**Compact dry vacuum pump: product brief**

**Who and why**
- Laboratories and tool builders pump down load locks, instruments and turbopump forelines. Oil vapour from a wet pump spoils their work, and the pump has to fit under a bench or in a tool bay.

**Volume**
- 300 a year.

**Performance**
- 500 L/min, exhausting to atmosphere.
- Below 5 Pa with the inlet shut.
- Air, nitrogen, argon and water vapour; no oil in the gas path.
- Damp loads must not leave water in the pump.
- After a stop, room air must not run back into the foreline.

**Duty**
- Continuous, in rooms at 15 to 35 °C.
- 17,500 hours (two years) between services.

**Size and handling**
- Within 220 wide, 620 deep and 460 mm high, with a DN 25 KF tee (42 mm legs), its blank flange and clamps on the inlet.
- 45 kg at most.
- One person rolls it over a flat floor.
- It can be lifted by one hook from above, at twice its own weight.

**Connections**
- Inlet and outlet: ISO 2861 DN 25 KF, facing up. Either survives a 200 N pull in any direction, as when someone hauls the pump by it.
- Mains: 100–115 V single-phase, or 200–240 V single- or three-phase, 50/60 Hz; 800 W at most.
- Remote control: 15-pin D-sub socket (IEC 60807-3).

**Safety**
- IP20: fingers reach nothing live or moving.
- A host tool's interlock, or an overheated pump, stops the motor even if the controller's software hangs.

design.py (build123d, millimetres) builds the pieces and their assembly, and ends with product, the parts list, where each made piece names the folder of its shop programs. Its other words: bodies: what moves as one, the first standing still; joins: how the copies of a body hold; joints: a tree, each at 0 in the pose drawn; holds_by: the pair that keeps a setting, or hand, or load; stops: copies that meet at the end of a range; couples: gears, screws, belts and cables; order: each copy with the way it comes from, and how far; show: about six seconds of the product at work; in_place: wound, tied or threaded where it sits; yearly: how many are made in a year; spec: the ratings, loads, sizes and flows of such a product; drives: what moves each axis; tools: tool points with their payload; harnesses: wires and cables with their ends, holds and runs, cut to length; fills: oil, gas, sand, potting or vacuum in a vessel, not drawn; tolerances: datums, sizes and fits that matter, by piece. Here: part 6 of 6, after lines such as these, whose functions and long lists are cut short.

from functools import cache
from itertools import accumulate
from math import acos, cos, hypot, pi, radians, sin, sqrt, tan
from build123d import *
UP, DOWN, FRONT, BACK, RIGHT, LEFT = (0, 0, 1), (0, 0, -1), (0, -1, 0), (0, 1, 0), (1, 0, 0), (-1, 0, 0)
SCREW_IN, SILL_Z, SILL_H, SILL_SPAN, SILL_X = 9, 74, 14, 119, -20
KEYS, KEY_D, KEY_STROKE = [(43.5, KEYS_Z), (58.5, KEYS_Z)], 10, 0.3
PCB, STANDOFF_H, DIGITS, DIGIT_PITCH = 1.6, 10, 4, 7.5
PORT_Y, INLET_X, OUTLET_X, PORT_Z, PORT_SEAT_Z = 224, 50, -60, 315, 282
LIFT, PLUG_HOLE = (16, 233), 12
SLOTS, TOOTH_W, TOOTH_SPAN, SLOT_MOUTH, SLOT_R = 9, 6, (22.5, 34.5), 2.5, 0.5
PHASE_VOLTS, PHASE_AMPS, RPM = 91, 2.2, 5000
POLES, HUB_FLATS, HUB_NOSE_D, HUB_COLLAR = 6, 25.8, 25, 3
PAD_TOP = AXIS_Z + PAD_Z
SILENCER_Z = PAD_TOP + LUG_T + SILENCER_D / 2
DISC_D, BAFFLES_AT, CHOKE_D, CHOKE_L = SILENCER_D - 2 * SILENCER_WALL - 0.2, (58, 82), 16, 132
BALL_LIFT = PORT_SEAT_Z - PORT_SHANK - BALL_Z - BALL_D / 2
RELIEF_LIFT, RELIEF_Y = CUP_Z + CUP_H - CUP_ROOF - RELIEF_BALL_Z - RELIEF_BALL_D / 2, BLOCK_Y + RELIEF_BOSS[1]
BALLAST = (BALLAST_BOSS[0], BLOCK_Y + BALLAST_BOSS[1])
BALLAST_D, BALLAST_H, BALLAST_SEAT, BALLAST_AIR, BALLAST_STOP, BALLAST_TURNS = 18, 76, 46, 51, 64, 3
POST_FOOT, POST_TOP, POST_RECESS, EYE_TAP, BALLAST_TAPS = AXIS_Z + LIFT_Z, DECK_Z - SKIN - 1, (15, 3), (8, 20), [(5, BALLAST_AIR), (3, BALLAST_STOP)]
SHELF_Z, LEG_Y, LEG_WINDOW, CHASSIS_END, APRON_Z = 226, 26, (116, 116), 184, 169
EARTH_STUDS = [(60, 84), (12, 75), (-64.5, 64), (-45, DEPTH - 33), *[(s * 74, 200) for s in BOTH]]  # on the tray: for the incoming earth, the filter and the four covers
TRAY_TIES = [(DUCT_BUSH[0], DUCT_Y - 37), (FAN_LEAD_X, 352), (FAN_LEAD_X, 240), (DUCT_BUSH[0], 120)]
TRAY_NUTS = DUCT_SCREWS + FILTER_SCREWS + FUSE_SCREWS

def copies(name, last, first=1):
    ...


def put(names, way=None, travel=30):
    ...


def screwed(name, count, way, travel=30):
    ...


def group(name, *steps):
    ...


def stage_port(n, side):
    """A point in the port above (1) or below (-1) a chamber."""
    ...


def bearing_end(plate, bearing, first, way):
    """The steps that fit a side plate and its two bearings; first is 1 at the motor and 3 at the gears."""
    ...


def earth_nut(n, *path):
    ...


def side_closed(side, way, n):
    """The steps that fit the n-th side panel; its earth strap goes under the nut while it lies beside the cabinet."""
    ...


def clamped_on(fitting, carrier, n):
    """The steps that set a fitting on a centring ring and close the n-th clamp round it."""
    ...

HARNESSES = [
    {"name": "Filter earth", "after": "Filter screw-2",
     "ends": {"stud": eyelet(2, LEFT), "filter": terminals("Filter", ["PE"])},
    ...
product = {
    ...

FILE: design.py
    "fills": [{"in": "Gear cover-1", "of": "PFPE oil", "litres": 0.026}],  # to the middle of the sight glass: the gears dip 3 and the splash disc 6
    # Electrics
    #   Mains: 100-115 V 7.5 A or 200-240 V 3.8 A single-phase, or 200-240 V 2.4 A three-phase, at the power inlet.
    #     L1, L2, L3 in AWG16: inlet, three T 10 A fuses, mains filter, inverter; L1 and L2 also feed the power supply, from twin ferrules at the filter.
    #     Earth in AWG16: inlet to its own stud; from the second stud to the filter, and on to inverter and power supply;
    #       a strap each from the tray to the front panel, the top cover and both side panels. The paint is masked at the studs, the chassis' feet and the sockets.
    #   24 V 1 A: power supply to control board in AWG20, fused there at 1.5 A. 5 V 0.2 A: control board to display board.
    #   Motor, 3 x 170 V 2.2 A: inverter U, V, W by the stator's sleeved leads through the gland; its thermal switch trips the inverter.
    #     An earth lead from the inverter to the motor's casing bonds the pump block, which stands on rubber.
    #   Inverter run, reset, speed reached and fault: control board, AWG24.
    #     The run contact is a chain of the controller's optocoupler, the block's thermostat and the remote interlock's optocoupler: the last two stop the motor without firmware.
    #     The board's LOCAL switch, shut as delivered, stands in for the interlock, so that the front key starts the pump on mains alone; it is opened for a host tool.
    #   Fan, 24 V 0.8 A with tacho: control board, AWG24, along the tray and through the duct's grommet.
    #   Temperature sensor and block thermostat: control board, two sleeved PTFE pairs in steel clips.
    #   Keys, lamps and hour display: on the display board, one plug-in lead to the control board.
    #   Remote start, reset, interlock, run and alarm: remote socket to the control board's optocouplers, AWG26.
    "harnesses": HARNESSES,
    "order": [
        # Pump block
        group("pump",
              put("Lower housing-1"), put(copies("Housing dowel", 2), UP), put(copies("Split seal", 2), UP),
              group("rotors", put("Drive rotor-1"), put("Driven rotor-1", LEFT), put(copies("Neck ring", 8), UP, 40), put(copies("Neck ring", 16, 9), DOWN, 40),
                    {"put": copies("Garter spring", 8), "in_place": "opened"}),
              put("@rotors", UP, 60),
              put("Upper housing-1", UP, 60), *screwed("Housing", 10, UP, 80),
              *bearing_end("Gear side plate", "Fixed bearing", 3, BACK),
              put("Bearing retainer-1", BACK, 40), put(copies("Retainer screw, thread lock", 6), BACK, 45),
              *bearing_end("Motor side plate", "Floating bearing", 1, FRONT),
              put("Gear key-1", UP, 60), put("Drive gear-1", BACK), put("Driven gear-1", BACK), put("Splash disc-1", BACK),
              put("End washer-2", BACK), put("Shaft screw, thread lock-2", BACK), put("Taper bush-1", BACK), put(copies("Bush screw, thread lock", 3), BACK),
              put("Gear cover-1", BACK, 50), *screwed("Gear cover", 6, BACK, 55),
              put("Oil plug-2", DOWN, 40), put("Sight glass-1", RIGHT, 40), put("Oil plug-1", UP, 40), put("Condensate plug-2", DOWN),
              group("flange", put("Motor flange-1"), put(copies("Flange dowel", 2), BACK), put(copies("Wave spring", 2), BACK)),  # a dab of grease keeps the springs in their seats
              put("@flange", FRONT, 100), *screwed("Motor flange", 6, FRONT, 40),
              group("magnet rotor", put("Magnet hub-1"), put(copies("Magnet", POLES), FRONT, 50), put("Magnet sleeve-1", FRONT, 50)),
              put("Motor key-1", UP, 60), put("@magnet rotor", FRONT, 90), put("End washer-1", FRONT), put("Shaft screw, thread lock-1", FRONT),
              put("Can seal-1", FRONT, 100), put("Motor can-1", FRONT, 100),
              group("stator",
                    put("Stator core-1"), put("End insulator-1", BACK), put("End insulator-2", FRONT), put(copies("Slot liner", SLOTS), FRONT, 55),
                    {"put": ["Stator winding-1"], "in_place": "wound"}, put(copies("Phase separator", SLOTS), BACK, 65), put("Thermal switch-1", FRONT)),

              group("motor", put("Motor casing-1"), put("@stator", FRONT, 90), put("Stator set screw, thread lock-1", LEFT), put("Cable gland-1", LEFT),
                    put("Motor lid-1", FRONT), *screwed("Lid", 3, FRONT)),
              put("@motor", FRONT, 100), *screwed("Motor", 4, FRONT, 110),
              put("Upper shroud-1", UP, 70), put(copies("Shroud screw, thread lock", 4), UP),
              put("Lower shroud-1", DOWN, 70), put(copies("Shroud screw, thread lock", 8, 5), DOWN), put("Shroud strip-1", DOWN, 60),
              put("Port seal-3", UP), put("Inlet pipe-1", UP), put("Lifting stud, thread lock-1", UP), put("Lifting post-1", UP), put(["Temperature sensor-1", "Block thermostat-1"], UP),
              group("silencer",
                    put("Silencer shell-1"), put("Air baffle-1", FRONT, 90),
                    group("choke", put("Choke tube-1"), put("Silencer baffle-2", BACK, 70), put("Silencer baffle-1", FRONT), put("Silencer cap-2", BACK)),
                    put("@choke", BACK, 140), group("drain", put("Drain pipe-1"), put("Drain neck-1", UP)), put("@drain", DOWN),
                    put("Silencer cap-1", FRONT), put("Check valve body-1", UP, 50), put("Silencer spigot-1", DOWN),
                    put("Relief valve cup-1", DOWN), put(copies("Silencer lug", 2), DOWN), put("Spigot seal-1", DOWN), put("Condensate plug-1", LEFT), put("Cable grommet-6", FRONT)),
              group("relief", put("Relief valve body-1"), put("Relief valve seal-1", DOWN), put("Relief valve seal-2", UP)), put("@relief", UP), put("Relief ball-1", UP),
              put("@silencer", UP, 100), put(copies("Cable clip", 2), UP, 80), put(copies("Lug screw, thread lock", 2), UP, 80),
              put("Check ball-1", UP, 60), put(copies("Port seal", 2), UP), put("Port flange-1", UP),
              group("outlet", put("Port flange-2"), put("Ball stop-1", DOWN)), put("@outlet", UP),
              put("Ballast seal-1", UP), put("Ballast valve body-1", UP), put("Ballast filter-1", BACK),
              group("needle", put("Ballast needle-1"), put("Needle seal-1", DOWN)), put("@needle", UP, 40), put("Needle stop screw, thread lock-1", BACK),
              put(copies("Vibration mount", 4), DOWN)),
        # Base; clinch nuts, studs and welds of all painted sheets come before the paint
        put("Tray-1"), put(copies("Earth stud", len(EARTH_STUDS)), DOWN), put(copies("Tray nut", len(TRAY_NUTS)), DOWN),
        *[step for n in (1, 2) for step in (group(f"rail {n}", put(f"Caster rail-{n}"), put(copies("Rail nut", 8 * n, 8 * n - 7), UP)), put(f"@rail {n}", DOWN))],
        *[step for n, way in enumerate((BACK, FRONT, LEFT, RIGHT), 1)
          for step in (group(f"sill {n}", put(f"Sill-{n}"), put(copies("Sill nut", 2 * n, 2 * n - 1), way)), put(f"@sill {n}", UP))],
        put("Lower air baffle-1", UP), put("Cable grommet-5", FRONT), put(copies("Tray plug", 2), DOWN),
        *[put([f"Caster {part}-{n}" for part in ("plate", "fork", "axle", "wheel")], DOWN) for n in range(1, 5)], *screwed("Caster", 16, DOWN, 55),
        put(["Mains filter-1", *copies("Filter terminals", 2)], UP), put(copies("Filter screw", 2), UP, 45), *earth_nut(2, [0, 0, 15]), put("Tie mount-12", UP),
        put(["Fuse block-1", *copies("Fuse terminals", 2), *copies("Fuse clip", 6)], UP), put(copies("Fuse block screw", 2), UP), put(copies("Fuse", 3), UP), put(copies("Tie mount", len(TRAY_TIES)), UP),
        group("fan", put("Fan duct-1"), put(copies("Duct nut", 4), FRONT), put("Cable grommet-4", FRONT), put(["Fan frame-1", "Fan impeller-1"], BACK), *screwed("Fan", 4, BACK, 50)),
        put("@fan", UP), put(copies("Duct screw", 2), UP),
        put("@pump", UP, 250), put(copies("Mount washer", 4), DOWN), put(copies("Mount nut", 4), DOWN),
        group("eye", put("Lifting adapter-1"), put("Eye bolt, thread lock-1", FRONT)), put("@eye", FRONT), put("Adapter washer-1", BACK), put("Adapter nut-1", BACK),
        # Electrics
        group("chassis",
              put("Chassis-1"), put("Chassis nut-1", LEFT), put("Chassis nut-2", RIGHT), put(copies("Chassis nut", 4, 3), BACK),
              put(copies("Chassis nut", 8, 5), UP), put(copies("Chassis nut", 14, 9), DOWN), put(copies("Control standoff", 4), DOWN), put(copies("Cable grommet", 3), UP),
              put(copies("Tie mount", 6, 5), LEFT), put(copies("Tie mount", 9, 7), BACK),
              put(["Inverter heat sink-1", "Inverter-1", "Inverter power terminals-1", "Inverter signal terminals-1"], UP),
              put(copies("Lock washer", 4), UP), put(copies("Inverter screw", 4), UP), put("Tie mount-13", RIGHT),
              group("supply", put("Supply plate-1"), put(["Power supply-1", "Supply terminals-1"], UP), put(copies("Supply screw", 2), DOWN)),
              put("@supply", UP), *screwed("Supply plate", 2, UP, 40), put("Tie mount-10", UP), put("Control board-1", UP), put(copies("Control board screw", 4), UP)),
        {"put": ["@chassis"], "path": [[0, 0, SILL_H + 2], [0, -CHASSIS_END - 10, 0]]}, put(copies("Chassis screw", 4), DOWN),
        put("Motor earth washer-1", LEFT), put("Motor earth screw-1", LEFT),
        group("front",
              put("Front panel-1"), put(copies("Front panel nut", 2), LEFT), put(copies("Front panel nut", 4, 3), RIGHT), put("Earth stud-7", LEFT),
              put(copies("Display standoff", 4), FRONT), put("Tie mount-11", BACK),
              group("display",
                    put("Display board-1"), put(["Hour display-1", *copies("Display digit", DIGITS)], FRONT), put(["Run lamp-1", "Alarm lamp-1"], FRONT),
                    *[put([f"Key switch-{n}", f"Key plunger-{n}"], FRONT) for n in (1, 2)], put(["Start key-1", "Reset key-1"], FRONT)),
              put("@display", BACK, 40), put(copies("Display board screw", 4), BACK),
              put(["Power inlet shell-1", "Power inlet insert-1", *copies("Power inlet pin", 4)], FRONT),
              *screwed("Power inlet", 4, FRONT), put(copies("Power inlet nut", 4), BACK),
              put(["Remote socket shell-1", "Remote socket insert-1"], BACK), put(copies("Jack post", 2), FRONT), put(copies("Jack post nut", 2), BACK),
              put("Overlay-1", FRONT), put(["Rating plate-1", "Remote label-1", "Voltage label-1", "Hazard label-1"], FRONT)),
        put("@front", FRONT, 60), put(copies("Cup washer", 4), FRONT), put(copies("Front screw", 4), FRONT), put(copies("Screw cap", 4), FRONT),
        *earth_nut(1, [0, 0, 28], [60, 0, 0]), *earth_nut(3, [0, 0, 35], [-60, 0, 0]), *earth_nut(7, [12, 0, 0], [0, 60, -25], [-40, 0, 0]),
        # Covers
        group("cover", put("Top cover-1"), put(copies("Top cover nut", 5), LEFT), put(copies("Top cover nut", 10, 6), RIGHT), put("Earth stud-8", LEFT), put("Deck strip-1", DOWN)),
        put("@cover", UP, 290), put(copies("Cup washer", 6, 5), BACK), put(copies("Rear screw", 2), BACK), put(copies("Screw cap", 6, 5), BACK),
        *earth_nut(4, [0, 0, 20], [-70, 0, 0]), *earth_nut(8, [12, 0, 0], [0, -20, 0], [-40, 0, 0]),
        *earth_nut(5, [0, 0, 15], [40, 0, 0]), *earth_nut(6, [0, 0, 15], [-40, 0, 0]), *side_closed("Right", RIGHT, 1), *side_closed("Left", LEFT, 2),
        put([*copies("Port grommet", 2), "Ballast grommet-1"], UP, 70), put(["Lift plug-1", "Deck plug-1", "Ballast knob-1"], UP), put("Drain grommet-1", LEFT),
        put(["Lift label-1", "Hood label-1", "Haul label-1", *copies("Port label", 2)], UP),
        *clamped_on("Inlet tee-1", "Inlet strainer", 1), *clamped_on("Blank flange-1", "Centring ring", 2), put("Dust cap-1", UP),
    ],
    "show": [
        {"move": {"dust cap": 60}, "seconds": 0.8},
        {"move": {"start key": KEY_STROKE}, "seconds": 0.3}, {"move": {"start key": 0}, "light": True, "seconds": 0.3},
        {"move": {"drive rotor": 360, "fan": 240, "check valve": BALL_LIFT, "relief valve": RELIEF_LIFT}, "seconds": 1},
        {"move": {"drive rotor": 1800, "fan": 1200, "relief valve": 0, "gas ballast": 720}, "seconds": 2.4, "steady": True},
        {"move": {"drive rotor": 2160, "fan": 1440, "gas ballast": 0, "start key": KEY_STROKE}, "seconds": 0.6, "steady": True},
        {"move": {"drive rotor": 2520, "fan": 1680, "check valve": 0, "start key": 0}, "seconds": 1},
    ],
    "spec": {
        "size": [194, 556, 417],  # over casters, the drain plug, the power inlet and the inlet tee with its clamps
        "grams": 38000,
        "volts": 230, "watts": 720, "rpm": RPM, "mbar": 0.03, "ip": 20, "range_c": [12, 40],
        "vacuum": ["Port flange-1", "Inlet pipe-1", "Upper housing-1", "Lower housing-1", "Motor side plate-1", "Gear side plate-1", "Motor flange-1", "Motor can-1", "Gear cover-1"],
        "wetted": ["Drive rotor-1", "Driven rotor-1", "Upper housing-1", "Lower housing-1", "Silencer shell-1", "Check valve body-1", "Check ball-1"],
        "meets": ["air", "N2", "Ar", "water vapour"],
        "loads": [{"on": "Lifting post-1", "newtons": 750, "way": list(UP), "at": [*LIFT, POST_TOP - EYE_TAP[1] / 2]}, {"joint": "drive rotor", "newton_metres": 2.3}],
        # The lobes carry the gas across each chamber; these are the open passages before, between and after the chambers.
        "flows": [
            {"of": "air", "bar": 1, "in": [INLET_X, PORT_Y, PORT_Z + 12], "out": [INLET_X, PORT_Y, PORT_Z - 6], "bore": 1},  # through the strainer's meshes
            {"of": "air", "bar": 1, "in": [INLET_X, PORT_Y, PORT_Z - 6], "out": stage_port(0, 1), "bore": 8},
            *[{"of": "air", "bar": 1, "in": stage_port(n, -1), "out": stage_port(n + 1, 1), "bore": 7} for n in range(4)],
            {"of": "air", "bar": 0.3, "in": stage_port(4, -1), "out": [OUTLET_X, PORT_Y, PORT_Z - 6], "bore": 5,
             "open": {"check valve": BALL_LIFT, "dust cap": 60}, "shut": {"check valve": 0, "dust cap": 60}},
            {"of": "air", "bar": 1, "in": stage_port(1, -1), "out": [OUTLET_X + CHOKE_D, RELIEF_Y, SILENCER_Z], "bore": 3,
             "open": {"relief valve": RELIEF_LIFT}, "shut": {"relief valve": 0}},
            {"of": "air", "bar": 1, "in": [BALLAST[0], BALLAST[1] + 18, PAD_TOP + BALLAST_AIR], "out": stage_port(4, 1), "bore": 1,
             "open": {"gas ballast": 360 * BALLAST_TURNS}, "shut": {"gas ballast": 0}},
        ],
        "mates": [["Port flange-1", "KF25 flange", [INLET_X, PORT_Y, PORT_Z], list(UP)], ["Port flange-2", "KF25 flange", [OUTLET_X, PORT_Y, PORT_Z], list(UP)]],
    },
}
